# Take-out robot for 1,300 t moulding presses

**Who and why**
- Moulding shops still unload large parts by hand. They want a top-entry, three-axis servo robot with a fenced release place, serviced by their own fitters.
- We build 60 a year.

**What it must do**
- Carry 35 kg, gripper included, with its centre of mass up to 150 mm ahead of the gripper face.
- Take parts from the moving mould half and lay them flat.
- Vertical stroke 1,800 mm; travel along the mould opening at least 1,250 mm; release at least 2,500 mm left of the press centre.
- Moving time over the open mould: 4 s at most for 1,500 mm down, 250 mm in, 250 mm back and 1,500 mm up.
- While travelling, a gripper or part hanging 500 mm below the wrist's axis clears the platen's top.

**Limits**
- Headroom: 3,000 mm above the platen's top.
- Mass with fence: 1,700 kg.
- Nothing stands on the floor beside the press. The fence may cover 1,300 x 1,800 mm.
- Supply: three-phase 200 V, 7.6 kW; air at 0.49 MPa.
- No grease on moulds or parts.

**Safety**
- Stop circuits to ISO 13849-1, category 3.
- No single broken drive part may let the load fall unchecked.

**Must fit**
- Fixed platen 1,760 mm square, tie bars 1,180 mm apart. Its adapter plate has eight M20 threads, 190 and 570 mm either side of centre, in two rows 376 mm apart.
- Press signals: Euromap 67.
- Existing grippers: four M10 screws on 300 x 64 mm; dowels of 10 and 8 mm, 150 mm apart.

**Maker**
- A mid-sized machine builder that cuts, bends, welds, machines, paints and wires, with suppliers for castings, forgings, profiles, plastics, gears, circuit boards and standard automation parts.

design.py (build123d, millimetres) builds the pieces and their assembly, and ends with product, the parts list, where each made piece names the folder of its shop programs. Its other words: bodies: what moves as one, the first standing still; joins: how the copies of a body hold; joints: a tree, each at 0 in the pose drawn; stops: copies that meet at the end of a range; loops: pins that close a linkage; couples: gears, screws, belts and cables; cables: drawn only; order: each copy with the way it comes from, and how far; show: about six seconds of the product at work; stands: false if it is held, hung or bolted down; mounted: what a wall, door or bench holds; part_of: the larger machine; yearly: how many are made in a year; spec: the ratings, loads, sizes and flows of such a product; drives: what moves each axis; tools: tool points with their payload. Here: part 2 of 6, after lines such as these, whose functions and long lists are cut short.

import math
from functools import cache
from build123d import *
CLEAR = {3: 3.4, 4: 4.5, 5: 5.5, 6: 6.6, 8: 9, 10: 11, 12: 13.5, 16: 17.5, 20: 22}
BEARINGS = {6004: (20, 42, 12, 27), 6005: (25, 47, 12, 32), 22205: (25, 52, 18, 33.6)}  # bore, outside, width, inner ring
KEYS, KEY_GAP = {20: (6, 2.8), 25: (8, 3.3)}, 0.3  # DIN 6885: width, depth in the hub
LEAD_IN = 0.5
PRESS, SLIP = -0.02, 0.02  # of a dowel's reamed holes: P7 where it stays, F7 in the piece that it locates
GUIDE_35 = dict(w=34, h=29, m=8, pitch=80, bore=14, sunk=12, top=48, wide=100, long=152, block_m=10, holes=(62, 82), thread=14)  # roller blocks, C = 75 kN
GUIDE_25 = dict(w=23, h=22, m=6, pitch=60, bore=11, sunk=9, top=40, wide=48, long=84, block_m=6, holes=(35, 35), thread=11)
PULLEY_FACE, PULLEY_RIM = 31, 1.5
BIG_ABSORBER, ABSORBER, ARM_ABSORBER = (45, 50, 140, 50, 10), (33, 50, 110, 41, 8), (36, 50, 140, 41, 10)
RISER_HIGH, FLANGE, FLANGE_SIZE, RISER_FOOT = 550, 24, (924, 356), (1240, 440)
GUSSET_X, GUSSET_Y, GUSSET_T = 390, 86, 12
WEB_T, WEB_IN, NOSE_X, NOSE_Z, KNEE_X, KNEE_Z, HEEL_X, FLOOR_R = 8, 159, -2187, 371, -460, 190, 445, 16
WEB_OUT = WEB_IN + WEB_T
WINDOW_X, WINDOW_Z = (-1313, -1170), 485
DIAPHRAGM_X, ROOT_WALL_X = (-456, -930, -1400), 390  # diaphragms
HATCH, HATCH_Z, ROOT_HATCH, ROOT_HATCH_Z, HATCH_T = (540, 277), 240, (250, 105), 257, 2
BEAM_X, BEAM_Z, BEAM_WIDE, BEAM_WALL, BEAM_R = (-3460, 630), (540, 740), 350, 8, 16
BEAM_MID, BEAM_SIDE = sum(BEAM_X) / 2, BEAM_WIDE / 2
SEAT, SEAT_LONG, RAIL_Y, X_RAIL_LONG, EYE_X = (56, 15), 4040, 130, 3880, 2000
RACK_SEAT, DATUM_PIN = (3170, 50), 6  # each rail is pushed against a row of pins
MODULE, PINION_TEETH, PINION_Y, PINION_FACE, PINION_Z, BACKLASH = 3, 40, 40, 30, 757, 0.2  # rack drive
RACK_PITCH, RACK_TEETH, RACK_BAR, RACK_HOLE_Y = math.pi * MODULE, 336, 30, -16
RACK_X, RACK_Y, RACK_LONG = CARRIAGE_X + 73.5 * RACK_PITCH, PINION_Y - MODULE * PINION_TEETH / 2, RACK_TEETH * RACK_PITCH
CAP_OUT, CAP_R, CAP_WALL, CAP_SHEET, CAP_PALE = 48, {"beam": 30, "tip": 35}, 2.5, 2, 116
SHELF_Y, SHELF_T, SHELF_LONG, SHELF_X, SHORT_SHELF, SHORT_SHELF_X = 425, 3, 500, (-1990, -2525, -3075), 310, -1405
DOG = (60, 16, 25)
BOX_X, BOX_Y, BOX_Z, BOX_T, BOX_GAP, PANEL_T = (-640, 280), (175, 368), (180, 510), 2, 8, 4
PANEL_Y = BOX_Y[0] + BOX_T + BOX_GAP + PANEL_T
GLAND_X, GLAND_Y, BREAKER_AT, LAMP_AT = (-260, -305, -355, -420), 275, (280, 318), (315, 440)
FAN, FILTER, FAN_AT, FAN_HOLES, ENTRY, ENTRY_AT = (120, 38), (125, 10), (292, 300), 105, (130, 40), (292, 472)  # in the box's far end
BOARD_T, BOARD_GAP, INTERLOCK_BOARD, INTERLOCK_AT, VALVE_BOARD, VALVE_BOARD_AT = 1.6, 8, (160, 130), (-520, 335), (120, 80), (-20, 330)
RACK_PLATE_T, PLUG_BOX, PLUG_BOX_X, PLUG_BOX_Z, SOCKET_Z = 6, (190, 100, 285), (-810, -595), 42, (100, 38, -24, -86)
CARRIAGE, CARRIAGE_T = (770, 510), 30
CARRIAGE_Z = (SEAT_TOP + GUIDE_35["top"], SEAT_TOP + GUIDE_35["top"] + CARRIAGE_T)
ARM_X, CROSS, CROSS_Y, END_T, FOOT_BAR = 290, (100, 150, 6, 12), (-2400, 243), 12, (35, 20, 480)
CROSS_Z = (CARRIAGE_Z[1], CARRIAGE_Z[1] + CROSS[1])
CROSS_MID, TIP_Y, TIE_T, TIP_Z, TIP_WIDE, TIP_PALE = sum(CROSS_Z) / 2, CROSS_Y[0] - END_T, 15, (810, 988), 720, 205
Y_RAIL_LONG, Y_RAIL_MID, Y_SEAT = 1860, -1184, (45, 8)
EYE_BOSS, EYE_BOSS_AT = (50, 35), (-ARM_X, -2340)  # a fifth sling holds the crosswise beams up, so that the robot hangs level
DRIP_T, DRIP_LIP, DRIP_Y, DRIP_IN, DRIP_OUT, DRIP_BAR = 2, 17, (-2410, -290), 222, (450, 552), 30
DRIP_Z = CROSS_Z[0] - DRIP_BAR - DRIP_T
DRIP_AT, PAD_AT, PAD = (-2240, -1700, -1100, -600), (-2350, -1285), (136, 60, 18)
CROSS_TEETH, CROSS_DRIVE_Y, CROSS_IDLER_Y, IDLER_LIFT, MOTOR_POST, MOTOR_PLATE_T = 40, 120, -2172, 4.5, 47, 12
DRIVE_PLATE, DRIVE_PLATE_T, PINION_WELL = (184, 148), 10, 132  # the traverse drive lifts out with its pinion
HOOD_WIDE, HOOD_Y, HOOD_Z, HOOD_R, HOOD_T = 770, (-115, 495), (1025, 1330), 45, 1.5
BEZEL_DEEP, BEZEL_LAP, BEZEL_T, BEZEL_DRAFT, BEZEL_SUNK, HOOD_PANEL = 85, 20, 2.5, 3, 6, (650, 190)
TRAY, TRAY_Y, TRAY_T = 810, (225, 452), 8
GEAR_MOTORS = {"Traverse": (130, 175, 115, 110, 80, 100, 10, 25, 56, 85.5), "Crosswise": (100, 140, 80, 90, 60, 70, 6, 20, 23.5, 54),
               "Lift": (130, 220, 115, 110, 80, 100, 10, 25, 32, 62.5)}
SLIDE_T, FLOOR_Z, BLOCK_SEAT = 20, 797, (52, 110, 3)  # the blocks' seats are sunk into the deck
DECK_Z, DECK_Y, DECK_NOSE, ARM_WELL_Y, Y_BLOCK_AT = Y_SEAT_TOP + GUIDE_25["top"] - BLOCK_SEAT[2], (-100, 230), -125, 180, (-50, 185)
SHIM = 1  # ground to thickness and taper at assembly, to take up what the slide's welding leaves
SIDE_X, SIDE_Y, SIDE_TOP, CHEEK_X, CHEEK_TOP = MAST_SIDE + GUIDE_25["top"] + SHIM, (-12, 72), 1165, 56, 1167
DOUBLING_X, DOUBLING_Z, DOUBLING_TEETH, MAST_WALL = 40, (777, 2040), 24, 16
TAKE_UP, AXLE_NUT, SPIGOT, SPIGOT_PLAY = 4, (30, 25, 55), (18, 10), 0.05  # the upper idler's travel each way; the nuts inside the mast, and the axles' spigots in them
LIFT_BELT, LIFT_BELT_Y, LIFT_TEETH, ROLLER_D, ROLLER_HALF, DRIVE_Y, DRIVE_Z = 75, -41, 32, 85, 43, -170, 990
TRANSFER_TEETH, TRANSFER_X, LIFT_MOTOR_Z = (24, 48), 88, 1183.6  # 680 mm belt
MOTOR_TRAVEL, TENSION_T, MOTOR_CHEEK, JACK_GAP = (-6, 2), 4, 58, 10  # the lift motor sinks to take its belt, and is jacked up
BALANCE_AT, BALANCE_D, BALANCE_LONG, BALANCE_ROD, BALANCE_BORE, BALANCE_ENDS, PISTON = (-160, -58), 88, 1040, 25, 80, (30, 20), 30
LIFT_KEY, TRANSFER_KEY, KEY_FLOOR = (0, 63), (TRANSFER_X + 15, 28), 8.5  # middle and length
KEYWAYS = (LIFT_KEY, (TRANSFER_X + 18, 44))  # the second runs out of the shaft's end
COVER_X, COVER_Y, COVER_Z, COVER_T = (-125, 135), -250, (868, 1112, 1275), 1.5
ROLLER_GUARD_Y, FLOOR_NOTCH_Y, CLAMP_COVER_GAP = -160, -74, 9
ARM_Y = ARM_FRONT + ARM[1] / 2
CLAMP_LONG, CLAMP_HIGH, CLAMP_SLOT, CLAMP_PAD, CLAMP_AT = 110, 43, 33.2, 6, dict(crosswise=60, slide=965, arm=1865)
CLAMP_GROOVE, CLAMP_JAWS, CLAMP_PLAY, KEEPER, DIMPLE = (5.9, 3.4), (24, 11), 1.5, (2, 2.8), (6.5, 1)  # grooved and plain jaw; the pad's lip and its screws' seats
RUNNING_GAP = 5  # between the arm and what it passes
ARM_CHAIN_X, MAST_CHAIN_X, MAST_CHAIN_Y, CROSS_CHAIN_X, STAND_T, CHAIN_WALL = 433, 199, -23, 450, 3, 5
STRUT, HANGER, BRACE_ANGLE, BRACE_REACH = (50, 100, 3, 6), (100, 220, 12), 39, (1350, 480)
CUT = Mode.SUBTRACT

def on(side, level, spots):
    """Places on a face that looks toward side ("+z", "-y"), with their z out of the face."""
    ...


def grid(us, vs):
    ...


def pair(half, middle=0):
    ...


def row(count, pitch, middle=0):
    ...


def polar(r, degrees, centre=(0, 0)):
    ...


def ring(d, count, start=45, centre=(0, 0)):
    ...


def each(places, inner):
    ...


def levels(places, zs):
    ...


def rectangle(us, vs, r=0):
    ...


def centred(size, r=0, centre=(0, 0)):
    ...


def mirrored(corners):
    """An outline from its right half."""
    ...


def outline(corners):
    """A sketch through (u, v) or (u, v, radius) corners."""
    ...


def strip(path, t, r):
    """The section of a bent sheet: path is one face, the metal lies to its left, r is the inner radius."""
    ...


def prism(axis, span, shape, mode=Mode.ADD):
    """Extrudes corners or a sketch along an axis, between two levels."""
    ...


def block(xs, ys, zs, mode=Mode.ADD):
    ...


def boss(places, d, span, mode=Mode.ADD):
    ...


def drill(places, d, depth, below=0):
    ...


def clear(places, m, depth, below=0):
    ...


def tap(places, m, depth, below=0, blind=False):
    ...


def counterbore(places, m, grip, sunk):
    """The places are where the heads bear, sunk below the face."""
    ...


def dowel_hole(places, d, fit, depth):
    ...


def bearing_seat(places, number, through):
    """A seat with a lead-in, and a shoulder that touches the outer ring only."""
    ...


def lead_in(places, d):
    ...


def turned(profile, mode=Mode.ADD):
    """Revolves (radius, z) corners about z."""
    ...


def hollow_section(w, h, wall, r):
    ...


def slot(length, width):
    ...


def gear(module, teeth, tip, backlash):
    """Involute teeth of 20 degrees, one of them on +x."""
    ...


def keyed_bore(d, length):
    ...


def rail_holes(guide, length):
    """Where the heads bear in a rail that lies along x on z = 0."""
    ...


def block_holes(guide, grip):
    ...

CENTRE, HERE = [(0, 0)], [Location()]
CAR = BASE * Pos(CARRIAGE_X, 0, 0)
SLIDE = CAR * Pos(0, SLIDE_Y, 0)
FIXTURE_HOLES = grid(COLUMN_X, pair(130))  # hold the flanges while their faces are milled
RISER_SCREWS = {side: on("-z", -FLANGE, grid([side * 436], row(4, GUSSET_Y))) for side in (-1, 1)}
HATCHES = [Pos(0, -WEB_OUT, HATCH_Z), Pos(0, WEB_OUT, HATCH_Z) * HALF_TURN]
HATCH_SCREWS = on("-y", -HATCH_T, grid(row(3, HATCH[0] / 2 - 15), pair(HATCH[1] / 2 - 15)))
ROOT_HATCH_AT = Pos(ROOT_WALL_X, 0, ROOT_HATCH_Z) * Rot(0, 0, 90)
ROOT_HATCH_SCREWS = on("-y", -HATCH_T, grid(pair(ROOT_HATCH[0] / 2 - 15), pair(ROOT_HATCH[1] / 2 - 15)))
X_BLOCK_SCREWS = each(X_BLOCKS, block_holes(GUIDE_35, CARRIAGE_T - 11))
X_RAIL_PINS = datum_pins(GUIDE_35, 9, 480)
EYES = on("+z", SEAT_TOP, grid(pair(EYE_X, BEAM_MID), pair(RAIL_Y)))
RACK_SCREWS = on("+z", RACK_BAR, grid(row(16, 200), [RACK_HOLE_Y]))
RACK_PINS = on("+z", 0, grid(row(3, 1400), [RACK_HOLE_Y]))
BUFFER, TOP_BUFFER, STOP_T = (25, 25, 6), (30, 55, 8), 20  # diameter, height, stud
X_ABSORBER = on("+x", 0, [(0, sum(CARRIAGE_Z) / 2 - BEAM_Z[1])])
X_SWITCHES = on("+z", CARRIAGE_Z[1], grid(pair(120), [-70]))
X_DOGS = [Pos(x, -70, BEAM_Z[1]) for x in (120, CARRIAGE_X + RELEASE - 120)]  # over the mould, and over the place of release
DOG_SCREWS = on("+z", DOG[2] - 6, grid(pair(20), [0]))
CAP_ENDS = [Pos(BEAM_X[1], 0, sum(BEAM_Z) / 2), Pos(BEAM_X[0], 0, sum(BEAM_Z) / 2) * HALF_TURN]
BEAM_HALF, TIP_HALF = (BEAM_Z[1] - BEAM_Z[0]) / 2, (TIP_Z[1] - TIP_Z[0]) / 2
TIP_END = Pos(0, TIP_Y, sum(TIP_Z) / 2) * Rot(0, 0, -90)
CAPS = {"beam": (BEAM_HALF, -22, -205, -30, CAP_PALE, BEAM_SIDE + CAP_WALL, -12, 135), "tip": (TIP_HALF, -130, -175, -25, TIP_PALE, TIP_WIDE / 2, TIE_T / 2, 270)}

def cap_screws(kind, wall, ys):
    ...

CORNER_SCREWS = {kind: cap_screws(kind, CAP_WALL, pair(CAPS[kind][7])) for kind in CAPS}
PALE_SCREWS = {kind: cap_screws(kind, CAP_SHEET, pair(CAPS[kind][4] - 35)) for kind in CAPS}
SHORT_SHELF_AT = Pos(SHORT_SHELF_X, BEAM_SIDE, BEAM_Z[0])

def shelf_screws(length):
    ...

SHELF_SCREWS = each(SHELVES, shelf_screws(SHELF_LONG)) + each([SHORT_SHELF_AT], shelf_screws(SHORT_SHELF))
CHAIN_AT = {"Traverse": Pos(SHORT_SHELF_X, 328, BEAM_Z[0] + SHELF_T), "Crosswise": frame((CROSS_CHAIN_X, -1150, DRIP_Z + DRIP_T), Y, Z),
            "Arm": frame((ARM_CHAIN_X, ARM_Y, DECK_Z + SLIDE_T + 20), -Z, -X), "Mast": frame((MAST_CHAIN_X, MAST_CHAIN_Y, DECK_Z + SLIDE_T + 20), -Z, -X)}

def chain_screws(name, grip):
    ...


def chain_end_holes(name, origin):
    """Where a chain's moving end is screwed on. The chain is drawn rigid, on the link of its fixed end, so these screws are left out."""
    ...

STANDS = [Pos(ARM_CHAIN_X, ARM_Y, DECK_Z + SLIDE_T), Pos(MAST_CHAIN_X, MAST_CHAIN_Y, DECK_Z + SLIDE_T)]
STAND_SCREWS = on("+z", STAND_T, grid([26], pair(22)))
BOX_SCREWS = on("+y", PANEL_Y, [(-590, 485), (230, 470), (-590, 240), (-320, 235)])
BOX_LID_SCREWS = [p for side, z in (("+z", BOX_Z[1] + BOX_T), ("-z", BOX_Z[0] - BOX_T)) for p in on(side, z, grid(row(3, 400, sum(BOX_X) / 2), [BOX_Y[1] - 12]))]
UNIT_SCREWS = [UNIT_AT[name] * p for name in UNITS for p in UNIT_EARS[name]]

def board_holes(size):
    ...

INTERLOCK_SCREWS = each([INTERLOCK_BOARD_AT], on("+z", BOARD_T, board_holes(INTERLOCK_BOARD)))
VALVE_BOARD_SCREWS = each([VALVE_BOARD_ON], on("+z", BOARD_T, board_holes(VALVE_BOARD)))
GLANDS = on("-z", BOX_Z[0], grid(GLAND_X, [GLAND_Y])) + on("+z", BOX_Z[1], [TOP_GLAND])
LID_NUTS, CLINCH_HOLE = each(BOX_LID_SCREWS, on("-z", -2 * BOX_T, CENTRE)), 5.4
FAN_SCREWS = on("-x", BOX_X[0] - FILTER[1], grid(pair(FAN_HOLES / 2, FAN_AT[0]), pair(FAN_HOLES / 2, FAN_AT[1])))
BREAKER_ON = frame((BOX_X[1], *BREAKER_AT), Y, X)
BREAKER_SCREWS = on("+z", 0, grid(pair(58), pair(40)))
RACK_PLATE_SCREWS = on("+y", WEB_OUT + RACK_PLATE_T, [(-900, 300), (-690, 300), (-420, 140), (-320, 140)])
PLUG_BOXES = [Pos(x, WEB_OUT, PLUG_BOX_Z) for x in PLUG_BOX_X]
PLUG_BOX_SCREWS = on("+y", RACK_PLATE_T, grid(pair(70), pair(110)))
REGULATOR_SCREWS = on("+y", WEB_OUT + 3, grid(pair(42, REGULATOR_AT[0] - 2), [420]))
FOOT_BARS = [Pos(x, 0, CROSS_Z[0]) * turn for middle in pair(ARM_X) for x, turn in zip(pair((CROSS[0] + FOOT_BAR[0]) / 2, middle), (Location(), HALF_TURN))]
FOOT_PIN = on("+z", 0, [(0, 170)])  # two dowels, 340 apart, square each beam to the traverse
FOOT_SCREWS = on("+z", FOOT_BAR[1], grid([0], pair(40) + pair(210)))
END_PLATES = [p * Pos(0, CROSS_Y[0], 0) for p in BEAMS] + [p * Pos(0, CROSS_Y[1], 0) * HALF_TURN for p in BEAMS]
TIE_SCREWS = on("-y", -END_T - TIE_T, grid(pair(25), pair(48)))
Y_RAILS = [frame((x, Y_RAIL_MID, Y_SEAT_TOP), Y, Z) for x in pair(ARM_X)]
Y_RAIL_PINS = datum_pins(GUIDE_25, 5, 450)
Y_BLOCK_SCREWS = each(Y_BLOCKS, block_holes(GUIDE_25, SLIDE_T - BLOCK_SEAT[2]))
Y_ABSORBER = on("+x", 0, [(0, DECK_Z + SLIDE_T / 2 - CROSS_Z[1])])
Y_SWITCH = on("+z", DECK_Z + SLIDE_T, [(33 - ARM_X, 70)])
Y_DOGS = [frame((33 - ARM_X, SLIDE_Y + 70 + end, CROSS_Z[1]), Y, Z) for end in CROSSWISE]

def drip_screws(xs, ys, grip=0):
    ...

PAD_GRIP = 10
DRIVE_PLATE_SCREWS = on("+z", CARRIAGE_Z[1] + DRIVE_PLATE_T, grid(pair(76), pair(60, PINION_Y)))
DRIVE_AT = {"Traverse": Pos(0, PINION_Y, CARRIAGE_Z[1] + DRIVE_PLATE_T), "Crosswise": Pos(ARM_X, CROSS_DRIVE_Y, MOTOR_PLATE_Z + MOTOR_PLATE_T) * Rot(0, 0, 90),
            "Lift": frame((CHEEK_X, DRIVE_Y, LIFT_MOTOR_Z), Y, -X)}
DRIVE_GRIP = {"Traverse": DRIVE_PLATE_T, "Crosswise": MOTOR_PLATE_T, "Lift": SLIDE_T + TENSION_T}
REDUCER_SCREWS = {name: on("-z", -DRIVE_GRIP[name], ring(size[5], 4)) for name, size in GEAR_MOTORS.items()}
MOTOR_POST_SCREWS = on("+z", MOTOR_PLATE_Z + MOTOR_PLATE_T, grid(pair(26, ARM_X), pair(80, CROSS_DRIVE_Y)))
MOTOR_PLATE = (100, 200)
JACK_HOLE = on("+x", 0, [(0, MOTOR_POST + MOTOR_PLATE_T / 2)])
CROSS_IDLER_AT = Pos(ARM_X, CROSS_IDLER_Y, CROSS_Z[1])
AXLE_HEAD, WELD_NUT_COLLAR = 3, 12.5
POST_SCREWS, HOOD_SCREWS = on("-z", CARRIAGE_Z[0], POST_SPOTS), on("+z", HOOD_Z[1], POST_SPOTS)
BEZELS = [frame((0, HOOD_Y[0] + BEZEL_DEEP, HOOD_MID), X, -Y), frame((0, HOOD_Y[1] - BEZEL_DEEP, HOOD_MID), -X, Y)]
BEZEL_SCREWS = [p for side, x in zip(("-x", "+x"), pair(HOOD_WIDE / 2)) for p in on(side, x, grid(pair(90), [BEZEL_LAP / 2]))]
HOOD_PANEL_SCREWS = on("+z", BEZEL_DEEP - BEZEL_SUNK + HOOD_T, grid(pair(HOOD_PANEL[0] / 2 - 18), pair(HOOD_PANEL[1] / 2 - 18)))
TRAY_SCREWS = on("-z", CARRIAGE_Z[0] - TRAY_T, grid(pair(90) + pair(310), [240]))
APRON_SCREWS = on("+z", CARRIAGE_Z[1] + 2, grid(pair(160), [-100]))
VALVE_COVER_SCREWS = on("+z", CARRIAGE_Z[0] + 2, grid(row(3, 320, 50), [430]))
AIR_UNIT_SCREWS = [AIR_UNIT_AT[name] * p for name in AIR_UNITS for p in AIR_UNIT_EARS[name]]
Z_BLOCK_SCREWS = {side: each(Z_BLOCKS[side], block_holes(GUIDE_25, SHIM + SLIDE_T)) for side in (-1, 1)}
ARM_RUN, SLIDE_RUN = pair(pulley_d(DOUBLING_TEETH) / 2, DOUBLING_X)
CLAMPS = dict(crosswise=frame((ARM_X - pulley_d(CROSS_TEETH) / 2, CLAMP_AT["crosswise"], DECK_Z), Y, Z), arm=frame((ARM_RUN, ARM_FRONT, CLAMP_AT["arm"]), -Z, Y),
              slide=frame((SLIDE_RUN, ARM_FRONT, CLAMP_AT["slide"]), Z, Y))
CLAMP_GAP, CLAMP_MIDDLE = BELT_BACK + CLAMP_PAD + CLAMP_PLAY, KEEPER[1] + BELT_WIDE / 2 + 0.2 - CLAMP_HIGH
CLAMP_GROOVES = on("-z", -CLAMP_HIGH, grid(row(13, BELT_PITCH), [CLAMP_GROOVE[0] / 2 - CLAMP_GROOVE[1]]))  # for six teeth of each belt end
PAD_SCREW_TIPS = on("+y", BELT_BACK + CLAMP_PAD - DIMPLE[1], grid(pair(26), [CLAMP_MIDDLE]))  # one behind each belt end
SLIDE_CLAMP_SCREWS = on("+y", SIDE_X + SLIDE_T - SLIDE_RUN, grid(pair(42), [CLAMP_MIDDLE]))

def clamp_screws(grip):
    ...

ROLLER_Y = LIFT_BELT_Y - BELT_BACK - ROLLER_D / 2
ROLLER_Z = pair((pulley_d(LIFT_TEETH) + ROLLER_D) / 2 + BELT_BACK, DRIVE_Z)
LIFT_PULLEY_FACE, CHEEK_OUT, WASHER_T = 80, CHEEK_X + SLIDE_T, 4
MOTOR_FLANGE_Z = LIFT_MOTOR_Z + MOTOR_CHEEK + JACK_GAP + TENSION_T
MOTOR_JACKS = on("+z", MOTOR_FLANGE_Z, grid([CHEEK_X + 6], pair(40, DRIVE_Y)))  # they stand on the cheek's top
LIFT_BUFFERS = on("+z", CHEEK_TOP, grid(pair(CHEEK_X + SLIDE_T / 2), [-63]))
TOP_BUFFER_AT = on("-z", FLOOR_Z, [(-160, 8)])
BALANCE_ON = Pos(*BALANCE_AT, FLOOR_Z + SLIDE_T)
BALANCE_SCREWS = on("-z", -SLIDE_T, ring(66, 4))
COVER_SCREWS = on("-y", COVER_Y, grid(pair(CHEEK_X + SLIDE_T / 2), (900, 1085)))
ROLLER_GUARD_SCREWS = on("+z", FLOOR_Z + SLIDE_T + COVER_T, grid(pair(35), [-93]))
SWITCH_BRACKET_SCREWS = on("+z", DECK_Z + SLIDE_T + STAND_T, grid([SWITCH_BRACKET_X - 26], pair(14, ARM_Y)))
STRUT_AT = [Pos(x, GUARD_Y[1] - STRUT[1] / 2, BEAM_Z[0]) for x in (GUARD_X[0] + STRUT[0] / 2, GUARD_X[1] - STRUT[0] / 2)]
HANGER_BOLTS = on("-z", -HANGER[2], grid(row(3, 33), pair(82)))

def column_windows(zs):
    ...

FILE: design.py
def make_riser_gusset():
    with BuildPart() as p:
        prism("y", pair(GUSSET_T / 2), [(0, -FLANGE), (0, FLANGE - RISER_HIGH), (220, FLANGE - RISER_HIGH), (220, 45 - RISER_HIGH), (35, -FLANGE)])
    return p.part


def make_riser_head():
    with BuildPart() as p:
        prism("z", (-FLANGE, 0), centred(FLANGE_SIZE, 3))
        column_windows((-FLANGE, 0))
        clear(RISER_SCREWS[-1] + RISER_SCREWS[1], 16, FLANGE)
    return p.part


def make_support_foot():
    with BuildPart() as p:
        prism("z", (0, FLANGE), centred(FLANGE_SIZE, 3))
        prism("z", (0, FLANGE), centred((560, 200), 40), CUT)
        clear(on("+z", FLANGE, FIXTURE_HOLES), 6, FLANGE)
        tap(RISER_SCREWS[-1], 16, FLANGE, FLANGE)
        clear(RISER_SCREWS[1], 16, FLANGE, FLANGE)
    return p.part


def support_web(side):
    top, ys = BEAM_Z[0], sorted((side * WEB_IN, side * WEB_OUT))
    prism("y", ys, [(HEEL_X, FLANGE), (HEEL_X, top), (WINDOW_X[1], top), (WINDOW_X[1], WINDOW_Z, 8), (WINDOW_X[0], WINDOW_Z, 8), (WINDOW_X[0], top),
                    (NOSE_X, top), (NOSE_X, NOSE_Z, FLOOR_R + WEB_T), (KNEE_X, KNEE_Z, FLOOR_R), (KNEE_X, FLANGE)])
    prism("y", ys, centred((HATCH[0] - 70, HATCH[1] - 70), 25, (0, HATCH_Z)), CUT)
    tap(each([HATCHES[side > 0]], HATCH_SCREWS), 6, WEB_T, HATCH_T)


def make_front_web():
    with BuildPart() as p:
        support_web(-1)
    return p.part


def make_rear_web():
    with BuildPart() as p:
        support_web(1)
        tap(BOX_SCREWS, 8, WEB_T, PANEL_Y - WEB_OUT)
        tap(RACK_PLATE_SCREWS, 8, WEB_T, RACK_PLATE_T)
        tap(REGULATOR_SCREWS, 6, WEB_T, 3)
    return p.part


def make_support_floor():
    with BuildPart() as p:
        prism("y", pair(WEB_IN), strip([(NOSE_X, BEAM_Z[0]), (NOSE_X, NOSE_Z), (KNEE_X, KNEE_Z), (KNEE_X, FLANGE)], WEB_T, FLOOR_R))
    return p.part


def make_diaphragm():
    with BuildPart() as p:
        prism("x", pair(WEB_T / 2), rectangle(pair(WEB_IN), (-230, 0)))
        prism("x", pair(WEB_T / 2), centred((190, 120), 40, (0, -115)), CUT)
    return p.part


def make_root_wall():
    with BuildPart() as p:
        xs = (ROOT_WALL_X - WEB_T, ROOT_WALL_X)
        prism("x", xs, rectangle(pair(WEB_IN), (FLANGE, BEAM_Z[0])))
        prism("x", xs, centred((ROOT_HATCH[0] - 70, ROOT_HATCH[1] - 40), 15, (0, ROOT_HATCH_Z)), CUT)
        tap(each([ROOT_HATCH_AT], ROOT_HATCH_SCREWS), 6, WEB_T, HATCH_T)
    return p.part


def flat_cover(size, t, screws, m):
    with BuildPart() as p:
        prism("y", (-t, 0), centred(size, 3))
        clear(screws, m, t)
    return p.part


def make_hatch():
    return flat_cover(HATCH, HATCH_T, HATCH_SCREWS, 6)


def make_root_hatch():
    return flat_cover(ROOT_HATCH, HATCH_T, ROOT_HATCH_SCREWS, 6)


def make_traverse_beam():
    with BuildPart() as p:
        prism("x", BEAM_X, Pos(0, sum(BEAM_Z) / 2) * hollow_section(BEAM_WIDE, 2 * BEAM_HALF, BEAM_WALL, BEAM_R))
        tap(EYES, 20, BEAM_WALL, SEAT[1])
        tap(each(STRUT_AT, HANGER_BOLTS), 8, BEAM_WALL, HANGER[2])
        tap(SHELF_SCREWS, 6, BEAM_WALL, SHELF_T)
        tap(each(CAP_ENDS, CORNER_SCREWS["beam"]), 5, BEAM_WALL, CAP_WALL)
        tap(each(CAP_ENDS, PALE_SCREWS["beam"]), 5, BEAM_WALL, CAP_SHEET)
        tap(each(X_DOGS, DOG_SCREWS), 5, BEAM_WALL, DOG[2] - 6)
        tap(on("-y", -BEAM_SIDE, grid((-3290, -3080, -2870, -2710, -2500, -2295, -1475, -1270), [580])), 8, BEAM_WALL)  # for accessories
        tap(on("-y", -BEAM_SIDE, grid((-1000, -940, -805, -745), [610])), 5, BEAM_WALL)
    return p.part


def make_rail_seat():
    with BuildPart() as p:
        block(pair(SEAT_LONG / 2), pair(SEAT[0] / 2), (-SEAT[1], 0))
        tap(rail_holes(GUIDE_35, X_RAIL_LONG), 8, SEAT[1], GUIDE_35["h"] - GUIDE_35["sunk"])
        tap(on("+z", 0, grid(pair(EYE_X), [0])), 20, SEAT[1])
        dowel_hole(X_RAIL_PINS, DATUM_PIN, PRESS, SEAT[1])
    return p.part


def make_rack_seat():
    with BuildPart() as p:
        block(pair(RACK_SEAT[0] / 2), pair(RACK_SEAT[1] / 2, RACK_HOLE_Y), (-SEAT[1], 0))
        tap(RACK_SCREWS, 8, SEAT[1], RACK_BAR)
        dowel_hole(RACK_PINS, 8, PRESS, SEAT[1])
    return p.part


def make_rack():
    with BuildPart() as p:
        slope, deep = math.tan(math.radians(20)), 1.25 * MODULE
        mouth, root = RACK_PITCH / 4 + MODULE * slope, RACK_PITCH / 4 - deep * slope
        teeth = [c for x in row(RACK_TEETH, RACK_PITCH) for c in ((x - mouth, MODULE), (x - root, -deep), (x + root, -deep), (x + mouth, MODULE))]
        end, back = RACK_LONG / 2, MODULE - RACK_BAR
        prism("z", (0, RACK_BAR), [(end, MODULE), (end, back), (-end, back), (-end, MODULE), *teeth])
        clear(RACK_SCREWS, 8, RACK_BAR)
        dowel_hole(levels(RACK_PINS, [RACK_BAR]), 8, SLIP, RACK_BAR)
    return p.part


def end_stop(wide, hole_at, size):
    """A shock absorber's two nuts clamp it."""
    with BuildPart() as p:
        prism("x", (-STOP_T, 0), mirrored([(wide / 2, 0), (0.9 * size[0], hole_at[0].position.Z + size[0], 8)]))
        drill(hole_at, size[0] + 1, STOP_T)
    return p.part


def make_traverse_stop():
    return end_stop(200, X_ABSORBER, BIG_ABSORBER)


def make_crosswise_stop():
    return end_stop(CROSS[0] - 2 * CROSS[3], Y_ABSORBER, ABSORBER)


def make_jack_lug():
    with BuildPart() as p:
        prism("x", (-STOP_T, 0), mirrored([(30, 0), (15, JACK_HOLE[0].position.Z + 15, 8)]))
        tap(JACK_HOLE, 8, STOP_T)
    return p.part


def make_dog():
    with BuildPart() as p:
        block(pair(DOG[0] / 2), pair(DOG[1] / 2), (0, DOG[2]))
        counterbore(DOG_SCREWS, 5, DOG[2] - 6, 6)
    return p.part


def cap_corner(kind, side):
    """A blue corner: a short length of the cap's section, closed by a side that ends in a slant."""
    half, top, tip, bottom, pale, wide, _, screw_y = CAPS[kind]
    high, span, r = half + CAP_WALL, sorted((side * pale, side * wide)), CAP_R[kind]
    with BuildPart() as p:
        prism("y", span, [(tip, high), (bottom, -high), (CAP_OUT, -high, r), (CAP_OUT, high, r)])
        face = p.faces().sort_by(Axis.Y)[0 if side < 0 else -1]
        fillet(face.edges().sort_by(Axis.X)[1:] if kind == "tip" else [e for e in face.edges() if e.center().X > bottom or e.center().Z > half], 2)
        room = sorted((side * pale, side * (wide - CAP_WALL)))
        prism("y", room, [(tip - 5, half), (tip - 5, -half), (CAP_OUT - CAP_WALL, -half, r - CAP_WALL), (CAP_OUT - CAP_WALL, half, r - CAP_WALL)], CUT)
        block((tip - 5, top), room, (0, high), CUT)
        if (kind, side) == ("tip", -1):  # clears the lifting eye's boss
            prism("z", (0, high), Pos(TIP_Y - EYE_BOSS_AT[1] - 30, EYE_BOSS_AT[0]) * slot(EYE_BOSS[0] + 70, EYE_BOSS[0] + 10), CUT)
        clear(cap_screws(kind, CAP_WALL, [side * screw_y]), 5, CAP_WALL)
    return p.part


def cap_middle(kind):
    half, top, _, bottom, pale, *_ = CAPS[kind]
    high, out = half + CAP_SHEET, CAP_OUT - 1
    with BuildPart() as p:
        prism("y", pair(pale - 0.5), strip([(bottom, -high), (out, -high), (out, high), (top, high)], CAP_SHEET, CAP_R[kind] - CAP_WALL))
        clear(PALE_SCREWS[kind], 5, CAP_SHEET)
    return p.part


def make_left_beam_corner():
    return cap_corner("beam", 1)


def make_right_beam_corner():
    return cap_corner("beam", -1)


def make_beam_cap():
    return cap_middle("beam")


def make_left_tip_corner():
    return cap_corner("tip", -1)


def make_right_tip_corner():
    return cap_corner("tip", 1)


def make_tip_cap():
    return cap_middle("tip")


def shelf(length):
    reach = SHELF_Y - BEAM_SIDE
    prism("x", pair(length / 2), strip([(0, 75), (0, 0), (reach, 0), (reach, 28)], SHELF_T, SHELF_T))
    clear(shelf_screws(length), 6, SHELF_T)


def make_chain_shelf():
    with BuildPart() as p:
        shelf(SHELF_LONG)
    return p.part


def make_short_shelf():
    with BuildPart() as p:
        shelf(SHORT_SHELF)
        clear(each([SHORT_SHELF_AT.inverse() * CHAIN_AT["Traverse"]], chain_screws("Traverse", SHELF_T)), 5, SHELF_T)
    return p.part


# ================================================================ control box
def make_box_shell():
    with BuildPart() as p:
        prism("x", BOX_X, strip([(BOX_Y[1], BOX_Z[1]), (BOX_Y[0], BOX_Z[1]), (BOX_Y[0], BOX_Z[0]), (BOX_Y[1], BOX_Z[0])], BOX_T, BOX_T))
        clear(BOX_SCREWS, 8, BOX_T, PANEL_T + BOX_GAP)
        drill(LID_NUTS, CLINCH_HOLE, BOX_T)
        drill(GLANDS, 20.4, BOX_T)
        for z, high, count in ((BOX_Z[0] + 22, 20, 24), (BOX_Z[1] - 55, 60, 36)):  # the fan's air leaves toward the support, under the beam's shelter
            with Locations(*[(x, BOX_Y[0], z) for x in row(count, 12, -130)]):
                Box(4, 2 * BOX_T, high, mode=CUT)
    return p.part


def box_end(xs):
    y0, (z0, z1) = BOX_Y[0] + BOX_T, BOX_Z
    prism("x", xs, [(y0, z0 + BOX_T, BOX_T), (BOX_Y[1], z0 + BOX_T), (BOX_Y[1], z1 - BOX_T), (y0, z1 - BOX_T, BOX_T)])


def make_box_switch_end():
    with BuildPart() as p:
        xs = (BOX_X[1] - BOX_T, BOX_X[1])
        box_end(xs)
        prism("x", xs, centred((100, 96), 3, BREAKER_AT), CUT)
        clear(each([BREAKER_ON], BREAKER_SCREWS), 4, BOX_T)
        drill(on("+x", BOX_X[1], [LAMP_AT]), 22.5, BOX_T)
    return p.part


def make_box_cable_end():
    with BuildPart() as p:
        xs = (BOX_X[0], BOX_X[0] + BOX_T)
        box_end(xs)
        prism("x", xs, centred(ENTRY, 15, ENTRY_AT), CUT)
        for z in row(9, 12):  # the fan's inlet
            prism("x", xs, Pos(FAN_AT[0], FAN_AT[1] + z) * slot(2 * round(math.sqrt(56 ** 2 - z ** 2)), 7), CUT)
        clear(FAN_SCREWS, 4, BOX_T, FILTER[1])
    return p.part


def make_box_lid():
    with BuildPart() as p:
        y, z0, z1 = BOX_Y[1] + 2 * BOX_T, BOX_Z[0] - BOX_T, BOX_Z[1] + BOX_T
        prism("x", BOX_X, strip([(y - 30, z0), (y, z0), (y, z1), (y - 30, z1)], BOX_T, BOX_T))
        clear(BOX_LID_SCREWS, 4, BOX_T)
    return p.part


def make_box_panel():
    with BuildPart() as p:
        prism("y", (PANEL_Y - PANEL_T, PANEL_Y), rectangle((BOX_X[0] + 12, BOX_X[1] - 30), (BOX_Z[0] + 35, BOX_Z[1] - 10), 5))
        clear(BOX_SCREWS, 8, PANEL_T)
        tap(UNIT_SCREWS, 4, PANEL_T, 2)
        tap(INTERLOCK_SCREWS, 3, PANEL_T, BOARD_T + BOARD_GAP)
    return p.part


def make_plug_rack():
    with BuildPart() as p:
        prism("y", (WEB_OUT, WEB_OUT + RACK_PLATE_T), [(-950, -110, 5), (-490, -110, 5), (-490, 110, 10), (-290, 110, 5), (-290, 172, 5),
                                                      (-660, 172, 10), (-660, 330, 5), (-930, 330, 5), (-930, 195, 10), (-950, 195, 5)])
        clear(RACK_PLATE_SCREWS, 8, RACK_PLATE_T)
        clear(each(PLUG_BOXES, PLUG_BOX_SCREWS), 6, RACK_PLATE_T)
        drill(on("+y", WEB_OUT + RACK_PLATE_T, grid(PLUG_BOX_X, pair(45, PLUG_BOX_Z))), 50, RACK_PLATE_T)
    return p.part


def bare_board(size):
    with BuildPart() as p:
        prism("z", (0, BOARD_T), centred(size))
        drill(on("+z", BOARD_T, board_holes(size)), 3.2, BOARD_T)
    return p.part


def make_interlock_board():
    return bare_board(INTERLOCK_BOARD)


def make_valve_board():
    return bare_board(VALVE_BOARD)


# ================================================================ carriage and crosswise frame
def make_carriage():
    with BuildPart() as p:
        prism("z", CARRIAGE_Z, centred(CARRIAGE, 15))
        for x in pair(140):
            prism("z", CARRIAGE_Z, centred((100, 150), 20, (x, 105)), CUT)
        counterbore(X_BLOCK_SCREWS, 10, CARRIAGE_T - 11, 11)
        tap(each(FOOT_BARS, FOOT_SCREWS), 12, CARRIAGE_T, FOOT_BAR[1])
        dowel_hole(each(FOOT_BARS, FOOT_PIN), 12, PRESS, CARRIAGE_T)
        tap(on("-y", -CARRIAGE[1] / 2, grid(pair(82), pair(8, sum(CARRIAGE_Z) / 2))), 6, 12, blind=True)  # for accessories
        drill([DRIVE_AT["Traverse"]], PINION_WELL, CARRIAGE_T, DRIVE_PLATE_T)
        tap(DRIVE_PLATE_SCREWS, 10, CARRIAGE_T, DRIVE_PLATE_T)
        clear(POST_SCREWS, 8, CARRIAGE_T)
        tap(TRAY_SCREWS, 8, CARRIAGE_T, TRAY_T)
        tap(APRON_SCREWS, 5, 12, 2, blind=True)
        tap(X_SWITCHES, 12, CARRIAGE_T)
    return p.part


def drive_plate(name, size, screws, m, travel):
    """It takes a reducer's pilot, and slides along y on its screws."""
    t, place, pilot = DRIVE_GRIP[name], DRIVE_AT[name], GEAR_MOTORS[name][4]
    x, y, top = place.position
    with BuildPart() as p:
        prism("z", (top - t, top), centred(size, 10, (x, y)))
        drill([place], pilot, t)
        lead_in([place], pilot)
        clear(each([place], REDUCER_SCREWS[name]), GEAR_MOTORS[name][6], t)
        for q in screws:
            prism("z", (top - t, top), Pos(q.position.X, q.position.Y) * Rot(0, 0, 90) * slot(CLEAR[m] + 2 * travel, CLEAR[m]), CUT)
    return p.part


def make_drive_plate():
    """Its slots set the pinion's backlash."""
    return drive_plate("Traverse", DRIVE_PLATE, DRIVE_PLATE_SCREWS, 10, 1.5)


def cross_beam(side):
    x, wall = side * ARM_X, CROSS[2]
    prism("y", CROSS_Y, Pos(x, CROSS_MID) * hollow_section(*CROSS))
    tap(each([Y_RAILS[side > 0]], rail_holes(GUIDE_25, Y_RAIL_LONG)), 6, wall, GUIDE_25["h"] - GUIDE_25["sunk"] + Y_SEAT[1])
    tap(drip_screws([x], DRIP_AT + PAD_AT), 6, wall, DRIP_T + DRIP_BAR)


def make_left_cross_beam():
    with BuildPart() as p:
        cross_beam(-1)
        tap(each(Y_DOGS, DOG_SCREWS), 5, CROSS[2], DOG[2] - 6)
    return p.part


def make_right_cross_beam():
    with BuildPart() as p:
        cross_beam(1)
        drill([CROSS_IDLER_AT], WELD_NUT_COLLAR, CROSS[2])
    return p.part


def make_crosswise_seat():
    with BuildPart() as p:
        block(pair(Y_RAIL_LONG / 2), pair(Y_SEAT[0] / 2), (-Y_SEAT[1], 0))
        tap(rail_holes(GUIDE_25, Y_RAIL_LONG), 6, Y_SEAT[1], GUIDE_25["h"] - GUIDE_25["sunk"])
        dowel_hole(Y_RAIL_PINS, DATUM_PIN, PRESS, Y_SEAT[1])
    return p.part


def make_eye_boss():
    with BuildPart() as p:
        boss(HERE, EYE_BOSS[0], (0, EYE_BOSS[1]))
        tap(on("+z", EYE_BOSS[1], CENTRE), 20, EYE_BOSS[1])
    return p.part


def make_foot_bar():
    with BuildPart() as p:
        block(pair(FOOT_BAR[0] / 2), pair(FOOT_BAR[2] / 2), (0, FOOT_BAR[1]))
        clear(FOOT_SCREWS, 12, FOOT_BAR[1])
        dowel_hole(levels(FOOT_PIN, [FOOT_BAR[1]]), 12, SLIP, FOOT_BAR[1])
    return p.part


def make_end_plate():
    with BuildPart() as p:
        prism("y", (-END_T, 0), centred(CROSS[:2], CROSS[3]))
        tap(TIE_SCREWS, 10, END_T, TIE_T)
    return p.part


def make_tip_tie():
    with BuildPart() as p:
        ys = (TIP_Y - TIE_T, TIP_Y)
        prism("y", ys, rectangle(pair(345), TIP_Z, 5))
        for x in pair(110):
            prism("y", ys, centred((180, 120), 30, (x, sum(TIP_Z) / 2)), CUT)
        clear(each(END_PLATES[:2], TIE_SCREWS), 10, TIE_T)
        tap(each([TIP_END], CORNER_SCREWS["tip"]), 5, 12, CAP_WALL, blind=True)
        tap(each([TIP_END], PALE_SCREWS["tip"]), 5, 12, CAP_SHEET, blind=True)
    return p.part


def drip_plate(side):
    xs = sorted((side * DRIP_IN, side * DRIP_OUT[side > 0]))
    prism("y", DRIP_Y, strip([(xs[0], DRIP_Z + DRIP_LIP), (xs[0], DRIP_Z), (xs[1], DRIP_Z), (xs[1], DRIP_Z + DRIP_LIP)], DRIP_T, DRIP_T))
    block((0, side * (TIP_WIDE / 2 + 3)), (DRIP_Y[0], TIP_Y + 28), (DRIP_Z, CROSS_Z[0]), CUT)
    clear(drip_screws([side * ARM_X], DRIP_AT + PAD_AT), 6, DRIP_T)


def make_left_drip_plate():
    with BuildPart() as p:
        drip_plate(-1)
    return p.part


def make_right_drip_plate():
    with BuildPart() as p:
        drip_plate(1)
        clear(each([CHAIN_AT["Crosswise"]], chain_screws("Crosswise", DRIP_T)), 5, DRIP_T)
    return p.part


def make_drip_bar():
    with BuildPart() as p:
        block(pair(38), pair(DRIP_BAR / 2), (-DRIP_BAR, 0))
        clear(on("+z", 0, grid(pair(26), [0])), 6, DRIP_BAR)
    return p.part


def make_pad():
    with BuildPart() as p:
        block(pair(PAD[0] / 2), pair(PAD[1] / 2), (DRIP_Z - PAD[2], DRIP_Z))
        counterbore(drip_screws([0], [0], PAD_GRIP), 6, PAD_GRIP, PAD[2] - PAD_GRIP)
    return p.part


def make_motor_plate():
    """Its slots let the jack screw tension the belt."""
    return drive_plate("Crosswise", MOTOR_PLATE, MOTOR_POST_SCREWS, 8, 6)


def sleeve(outside, bore, length):
    with BuildPart() as p:
        boss(HERE, outside, (0, length))
        boss(HERE, bore, (0, length), CUT)
    return p.part


def make_motor_post():
    with BuildPart() as p:
        boss(HERE, 20, (0, MOTOR_POST))
        tap(on("+z", MOTOR_POST, CENTRE), 8, 18, blind=True)
    return p.part


def make_box_spacer():
    return sleeve(20, CLEAR[8], BOX_GAP)


def make_end_washer():
    return sleeve(32, CLEAR[8], WASHER_T)


def make_pinion():
    with BuildPart() as p:
        prism("z", (0, PINION_FACE), gear(MODULE, PINION_TEETH, MODULE * (PINION_TEETH + 2), backlash=BACKLASH))
        keyed_bore(25, PINION_FACE)
    return p.part


def axle(foot):
    """An idler's axle above the corners of its foot; a countersunk screw clamps it."""
    top, bore = IDLER_LIFT + PULLEY_FACE, 10.5 / 2
    with BuildPart() as p:
        turned([(bore, foot[0][1]), *foot, (10 - LEAD_IN, 0.5), (10, 0.5 + LEAD_IN), (10, top), (13, top), (13, top + AXLE_HEAD), (11.2, top + AXLE_HEAD),
                (bore, top + AXLE_HEAD - 11.2 + bore)])
    return p.part


def make_idler_axle():
    return axle([(9, 0.5)])


def make_mast_axle():
    """Its spigot passes the mast's wall and carries the belt's pull into the nut."""
    r, end = (SPIGOT[0] - SPIGOT_PLAY) / 2, -MAST_WALL - SPIGOT[1]
    return axle([(r - LEAD_IN, end), (r, end + LEAD_IN), (r, 0.5)])


def make_idler_spacer():
    with BuildPart() as p:
        turned([(10.05, 0), (25, 0), (25, IDLER_LIFT - 2), (13, IDLER_LIFT - 2), (13, IDLER_LIFT), (10.05, IDLER_LIFT)])
    return p.part


def make_idler_sleeve():
    return sleeve(26, 20.1, PULLEY_FACE - 2 * BEARINGS[6004][2])

def make_hood_post():
    with BuildPart() as p:
        length = HOOD_Z[1] - HOOD_T - CARRIAGE_Z[1]
        boss(HERE, 20, (0, length))
        tap(on("-z", 0, CENTRE) + on("+z", length, CENTRE), 8, 20, blind=True)
    return p.part


def make_hood():
    x, (z0, z1) = HOOD_WIDE / 2, HOOD_Z
    tuck, knee = polar(36, -30), z0 + (HOOD_R + HOOD_T) * (1 - math.tan(math.radians(30)))
    with BuildPart() as p:
        path = [(x - tuck[0], knee + tuck[1]), (x, knee), (x, z1), (-x, z1), (-x, knee), (tuck[0] - x, knee + tuck[1])]
        prism("y", (HOOD_Y[0] + BEZEL_DEEP - BEZEL_LAP, HOOD_Y[1] - BEZEL_DEEP + BEZEL_LAP), strip(path, HOOD_T, HOOD_R))
        clear(HOOD_SCREWS, 8, HOOD_T)
        clear(each(BEZELS, BEZEL_SCREWS), 4, HOOD_T)
    return p.part


@cache
def bezel_body(inset):
    """The hood end as a solid, so far inside its outer skin."""
    size = (HOOD_WIDE - 2 * HOOD_T - 2 * inset, HOOD_Z[1] - HOOD_Z[0] - 2 * HOOD_T - 2 * inset)
    top, sunk = BEZEL_DEEP - inset, [v + 6 + 2 * inset * math.tan(math.radians(22.5)) for v in HOOD_PANEL]
    with BuildPart() as p:
        extrude(outline(centred(size, HOOD_R - inset)), top, taper=BEZEL_DRAFT)
        fillet(p.edges().group_by(Axis.Z)[-1], 28 - inset)
        extrude(Pos(0, 0, top - BEZEL_SUNK) * outline(centred(sunk, 18)), BEZEL_SUNK, taper=-45, mode=CUT)
    return p.part


def make_hood_end():
    with BuildPart() as p:
        add(bezel_body(0))
        add(bezel_body(BEZEL_T), mode=CUT)
        clear(BEZEL_SCREWS + HOOD_PANEL_SCREWS, 4, 8)
    return p.part


def make_hood_panel():
    with BuildPart() as p:
        prism("z", (BEZEL_DEEP - BEZEL_SUNK, BEZEL_DEEP - BEZEL_SUNK + HOOD_T), centred(HOOD_PANEL, 15))
        clear(HOOD_PANEL_SCREWS, 4, HOOD_T)
    return p.part


def make_apron():
    with BuildPart() as p:
        prism("x", pair(200), strip([(-122, HOOD_Z[0] - 3), (-122, CARRIAGE_Z[1]), (-88, CARRIAGE_Z[1])], 2, 2))
        clear(APRON_SCREWS, 5, 2)
    return p.part


def make_tray():
    with BuildPart() as p:
        zs = (CARRIAGE_Z[0] - TRAY_T, CARRIAGE_Z[0])
        prism("z", zs, rectangle(pair(TRAY / 2), TRAY_Y, 5))
        prism("z", zs, rectangle((-215, -100), (262, 398), 15), CUT)
        clear(TRAY_SCREWS, 8, TRAY_T)
        clear(chain_end_holes("Traverse", CAR), 5, TRAY_T)
        tap(VALVE_COVER_SCREWS, 5, TRAY_T, 2)
        tap(AIR_UNIT_SCREWS, 4, TRAY_T, 2)
        tap(VALVE_BOARD_SCREWS, 3, TRAY_T, BOARD_T + BOARD_GAP)
    return p.part


def make_valve_cover():
    with BuildPart() as p:
        prism("x", (-300, 400), strip([(418, CARRIAGE_Z[0]), (450, CARRIAGE_Z[0]), (450, HOOD_Z[0] - 5)], 2, 2))
        prism("y", (440, 450), rectangle((70, 180), (840, 970), 6), CUT)
        for x in (*row(3, 60, -150), 280):  # vents
            prism("y", (440, 450), Pos(x, 890) * Rot(0, 0, 90) * slot(115, 6), CUT)
        clear(VALVE_COVER_SCREWS, 5, 2)
    return p.part


# ================================================================ slide and lift drive
def make_slide_floor():
    with BuildPart() as p:
        zs = (FLOOR_Z, FLOOR_Z + SLIDE_T)
        prism("z", zs, [(-215, -112, 50), (160, -112, 8), (160, -20, 20), (214, 50, 20), (214, 215, 30), (-150, 215, 30), (-190, 150, 30), (-190, 20, 20), (-215, -10, 30)])
        prism("z", zs, [(SIDE_X, -48, 5), (SIDE_X, SIDE_Y[1] + 4), (190, SIDE_Y[1] + 4, 5), (190, ARM_WELL_Y, 8), (-SIDE_X, ARM_WELL_Y, 8), (-SIDE_X, -48, 5),
                        (-CHEEK_X, -48), (-CHEEK_X, FLOOR_NOTCH_Y), (CHEEK_X, FLOOR_NOTCH_Y), (CHEEK_X, -48)], CUT)
        drill([BALANCE_ON], 42, SLIDE_T)
        clear(each([BALANCE_ON], BALANCE_SCREWS), 8, SLIDE_T)
        tap(TOP_BUFFER_AT, TOP_BUFFER[2], SLIDE_T)
        tap(ROLLER_GUARD_SCREWS, 5, SLIDE_T, COVER_T)
    return p.part


def make_slide_deck():
    with BuildPart() as p:
        zs, (front, rear), wing, side = (DECK_Z, DECK_Z + SLIDE_T), DECK_Y, ARM_X + 32, SIDE_X + SLIDE_T
        prism("z", zs, [(CHEEK_OUT, front), (wing, front, 10), (wing, 5, 20), (515, 5, 10), (515, 170, 10), (wing, 170, 20), (wing, rear, 10), (-wing, rear, 10),
                        (-wing, DECK_NOSE, 10), (-105, DECK_NOSE, 10), (-CHEEK_OUT, front), (-CHEEK_OUT, -48), (-112, -48, 3), (-112, -106, 45), (-208, -106, 45), (-208, SIDE_Y[0], 45),
                        (-side, SIDE_Y[0]), (-side, SIDE_Y[1]), (-SIDE_X, SIDE_Y[1]), (-SIDE_X, ARM_WELL_Y, 8), (190, ARM_WELL_Y, 8), (190, SIDE_Y[1], 5), (side, SIDE_Y[1]),
                        (side, SIDE_Y[0]), (SIDE_X, SIDE_Y[0]), (SIDE_X, -48, 5), (CHEEK_OUT, -48)])
        for spot in grid(pair(ARM_X), Y_BLOCK_AT):
            prism("z", (DECK_Z, DECK_Z + BLOCK_SEAT[2]), centred(BLOCK_SEAT[:2], 10, spot), CUT)
        clear(Y_BLOCK_SCREWS, 6, SLIDE_T)
        clear(each([CLAMPS["crosswise"]], clamp_screws(SLIDE_T)), 8, SLIDE_T)
        tap(each(STANDS, STAND_SCREWS) + SWITCH_BRACKET_SCREWS, 6, SLIDE_T, STAND_T)
        clear(chain_end_holes("Crosswise", SLIDE), 5, SLIDE_T)
        tap(Y_SWITCH, 12, SLIDE_T)
        prism("z", zs, centred((46, 76), 10, (ARM_CHAIN_X - 23, ARM_Y)), CUT)  # hoses rise from the crosswise chain
        prism("z", zs, centred((26, 60), 10, (BALANCE_AT[0], 45)), CUT)
    return p.part


def slide_side(side):
    prism("x", sorted((side * SIDE_X, side * (SIDE_X + SLIDE_T))), rectangle(SIDE_Y, (FLOOR_Z + SLIDE_T, SIDE_TOP)))
    clear(Z_BLOCK_SCREWS[side], 6, SLIDE_T)


def make_shim():
    top = GUIDE_25["top"]
    with BuildPart() as p:
        prism("z", (top, top + SHIM), centred((GUIDE_25["long"] - 20, GUIDE_25["wide"]), 3))
        clear(block_holes(GUIDE_25, SHIM), 6, SHIM)
    return p.part


def make_left_slide_side():
    with BuildPart() as p:
        slide_side(-1)
    return p.part


def make_right_slide_side():
    with BuildPart() as p:
        slide_side(1)
        clear(each([CLAMPS["slide"]], SLIDE_CLAMP_SCREWS), 8, SLIDE_T)
    return p.part


def slide_cheek(side, top):
    face, front, foot = "+x" if side > 0 else "-x", COVER_Y + COVER_T, FLOOR_Z + SLIDE_T
    prism("x", sorted((side * CHEEK_X, side * CHEEK_OUT)), [(-50, foot), (-50, CHEEK_TOP), (-100, CHEEK_TOP), (-100, top, 3),
                                                            (front, top, 10), (front, 878, 10), (-150, 878, 15), (-110, 840, 15), (-110, foot)])
    bearing_seat(on(face, side * CHEEK_OUT, [(DRIVE_Y, DRIVE_Z)]), 22205, SLIDE_T)
    drill(on(face, side * CHEEK_OUT, grid([ROLLER_Y], ROLLER_Z)), 20, SLIDE_T)
    tap([q for q in COVER_SCREWS if q.position.X * side > 0], 5, 12, COVER_T, blind=True)
    tap([LIFT_BUFFERS[side > 0]], BUFFER[2], 14, blind=True)


def make_left_cheek():
    with BuildPart() as p:
        slide_cheek(-1, COVER_Z[1])
    return p.part


def make_right_cheek():
    """The reducer's pilot and screws slide in upright slots; necks join them where a web would be too thin."""
    _, _, _, _, pilot, circle, m, *_ = GEAR_MOTORS["Lift"]
    travel = MOTOR_TRAVEL[1] - MOTOR_TRAVEL[0]
    with BuildSketch() as slots:
        SlotCenterToCenter(travel, pilot + 0.2, rotation=90)
        with Locations(*ring(circle, 4)):
            SlotCenterToCenter(travel, CLEAR[m], rotation=90)
        for y, z in ring(circle, 4):
            with Locations((y - math.copysign(4, y), z - math.copysign(travel / 2 + 3, z))):
                Circle(4)
    with BuildPart() as p:
        slide_cheek(1, LIFT_MOTOR_Z + MOTOR_CHEEK)
        prism("x", (CHEEK_X, CHEEK_OUT), Pos(DRIVE_Y, LIFT_MOTOR_Z + sum(MOTOR_TRAVEL) / 2) * slots.sketch, CUT)
    return p.part


def make_tension_plate():
    """It lies under the reducer's screws; two jack screws in its flange lift the motor until the transfer belt is tight."""
    x = CHEEK_OUT + TENSION_T
    with BuildPart() as p:
        prism("y", pair(52, DRIVE_Y), strip([(x, LIFT_MOTOR_Z - 52), (x, MOTOR_FLANGE_Z), (CHEEK_X - 4, MOTOR_FLANGE_Z)], TENSION_T, TENSION_T))
        drill(on("+x", x, [(DRIVE_Y, LIFT_MOTOR_Z)]), 40, TENSION_T)
        clear(each([DRIVE_AT["Lift"]], REDUCER_SCREWS["Lift"]), 10, TENSION_T)
        tap(MOTOR_JACKS, 6, TENSION_T)
    return p.part


def plain_shaft(d, ends):
    r, (a, b) = d / 2, ends
    turned([(0, a), (r - LEAD_IN, a), (r, a + LEAD_IN), (r, b - LEAD_IN), (r - LEAD_IN, b), (0, b)])
    tap(on("-z", a, CENTRE) + on("+z", b, CENTRE), 8, 20, blind=True)


def key_shape(middle, length):
    return Pos(0, middle) * Rot(0, 0, 90) * slot(length, KEYS[25][0])


def make_lift_shaft():
    with BuildPart() as p:
        plain_shaft(25, (0.5 - CHEEK_OUT, TRANSFER_X + PULLEY_FACE - 0.5))
        for size in KEYWAYS:
            prism("x", (KEY_FLOOR, 13), key_shape(*size), CUT)
    return p.part


def make_lift_spacer():
    return sleeve(32, 25.1, CHEEK_OUT - BEARINGS[22205][2] - LIFT_PULLEY_FACE / 2)


def make_transfer_spacer():
    return sleeve(32, 25.1, TRANSFER_X - CHEEK_OUT)


def make_roller():
    r, half = ROLLER_D / 2, ROLLER_HALF
    with BuildPart() as p:
        turned([(0, -half), (r + 3, -half), (r + 3, 2 - half), (r, 5 - half), (r, half - 5), (r + 3, half - 2), (r + 3, half), (0, half)])
        bearing_seat(on("+z", half, CENTRE) + on("-z", -half, CENTRE), 6004, 2 * half)
    return p.part


def make_roller_pin():
    end = 0.5 - CHEEK_OUT
    with BuildPart() as p:
        turned([(0, end), (10 - LEAD_IN, end), (10, end + LEAD_IN), (10, CHEEK_OUT), (14, CHEEK_OUT), (14, CHEEK_OUT + 5), (0, CHEEK_OUT + 5)])
        tap(on("-z", end, CENTRE), 8, 20, blind=True)
    return p.part


def make_roller_spacer():
    return sleeve(26, 20.1, CHEEK_X - ROLLER_HALF - 0.4)


def make_roller_sleeve():
    return sleeve(26, 20.1, 2 * (ROLLER_HALF - BEARINGS[6004][2]))


def make_drive_cover():
    (x0, x1), y, (z0, z1, z2), t = COVER_X, COVER_Y, COVER_Z, COVER_T
    bend, relief, tall = 2 * t, 2 * t + 2, 30
    with BuildPart() as p:
        prism("y", (y, y + t), [(x0 + bend, z0 + bend), (x1 - bend, z0 + bend), (x1 - bend, z2 - bend), (tall, z2 - bend), (tall, z1, 3), (x0 + bend, z1)])
        prism("z", (z0 + relief, z2 - relief), strip([(x1 - 10, y), (x1, y), (x1, -104)], t, t))
        prism("z", (z0 + relief, z1), strip([(x0, -130), (x0, y), (x0 + 10, y)], t, t))
        prism("x", (x0 + relief, x1 - relief), strip([(y, z0 + 10), (y, z0), (-152, z0)], t, t))
        prism("x", (tall, x1 - relief), strip([(-104, z2), (y, z2), (y, z2 - 10)], t, t))
        prism("z", (z0, z0 + t), rectangle((-50, 50), (-205, -140), 5), CUT)
        clear(COVER_SCREWS, 5, t)
    return p.part


def make_roller_guard():
    x, y, z, t = CHEEK_X - 1, ROLLER_GUARD_Y, FLOOR_Z + SLIDE_T, COVER_T
    top, relief = COVER_Z[0] - 2, 2 * t + 2
    with BuildPart() as p:
        prism("x", pair(x - relief), strip([(y, top), (y, z), (FLOOR_NOTCH_Y - 4, z)], t, t))
        prism("y", (y + relief, y + 45), strip([(-x, top), (-x, z), (x, z), (x, top)], t, t))
        clear(on("-y", y, [(0, top - 15)]), 6, t)
        clear(ROLLER_GUARD_SCREWS, 5, t)
    return p.part


def belt_clamp(far, top):
    """A fork over the belt's edge. Two set screws in the plain jaw push a pad, which presses the belt's teeth into the grooves of the other."""
    block(pair(CLAMP_LONG / 2), (-CLAMP_JAWS[0], far), (-CLAMP_HIGH, top))
    drill(CLAMP_GROOVES, CLAMP_GROOVE[0], CLAMP_SLOT)
    block(pair(CLAMP_LONG / 2), (0, CLAMP_GAP), (-CLAMP_HIGH, CLAMP_SLOT - CLAMP_HIGH), CUT)
    jaw_face = levels(PAD_SCREW_TIPS, [DIMPLE[1] + CLAMP_PLAY + CLAMP_JAWS[1]])
    tap(jaw_face, 6, CLAMP_JAWS[1])
    boss(jaw_face, CLEAR[6], (0, far), CUT)


def make_belt_clamp():
    with BuildPart() as p:
        belt_clamp(CLAMP_GAP + CLAMP_JAWS[1], 0)
        tap(clamp_screws(0), 8, 18, blind=True)
    return p.part


def make_anchor_clamp():
    with BuildPart() as p:
        belt_clamp(SIDE_X - SLIDE_RUN, -RUNNING_GAP)
        tap(SLIDE_CLAMP_SCREWS, 8, 18, SLIDE_T, blind=True)
    return p.part
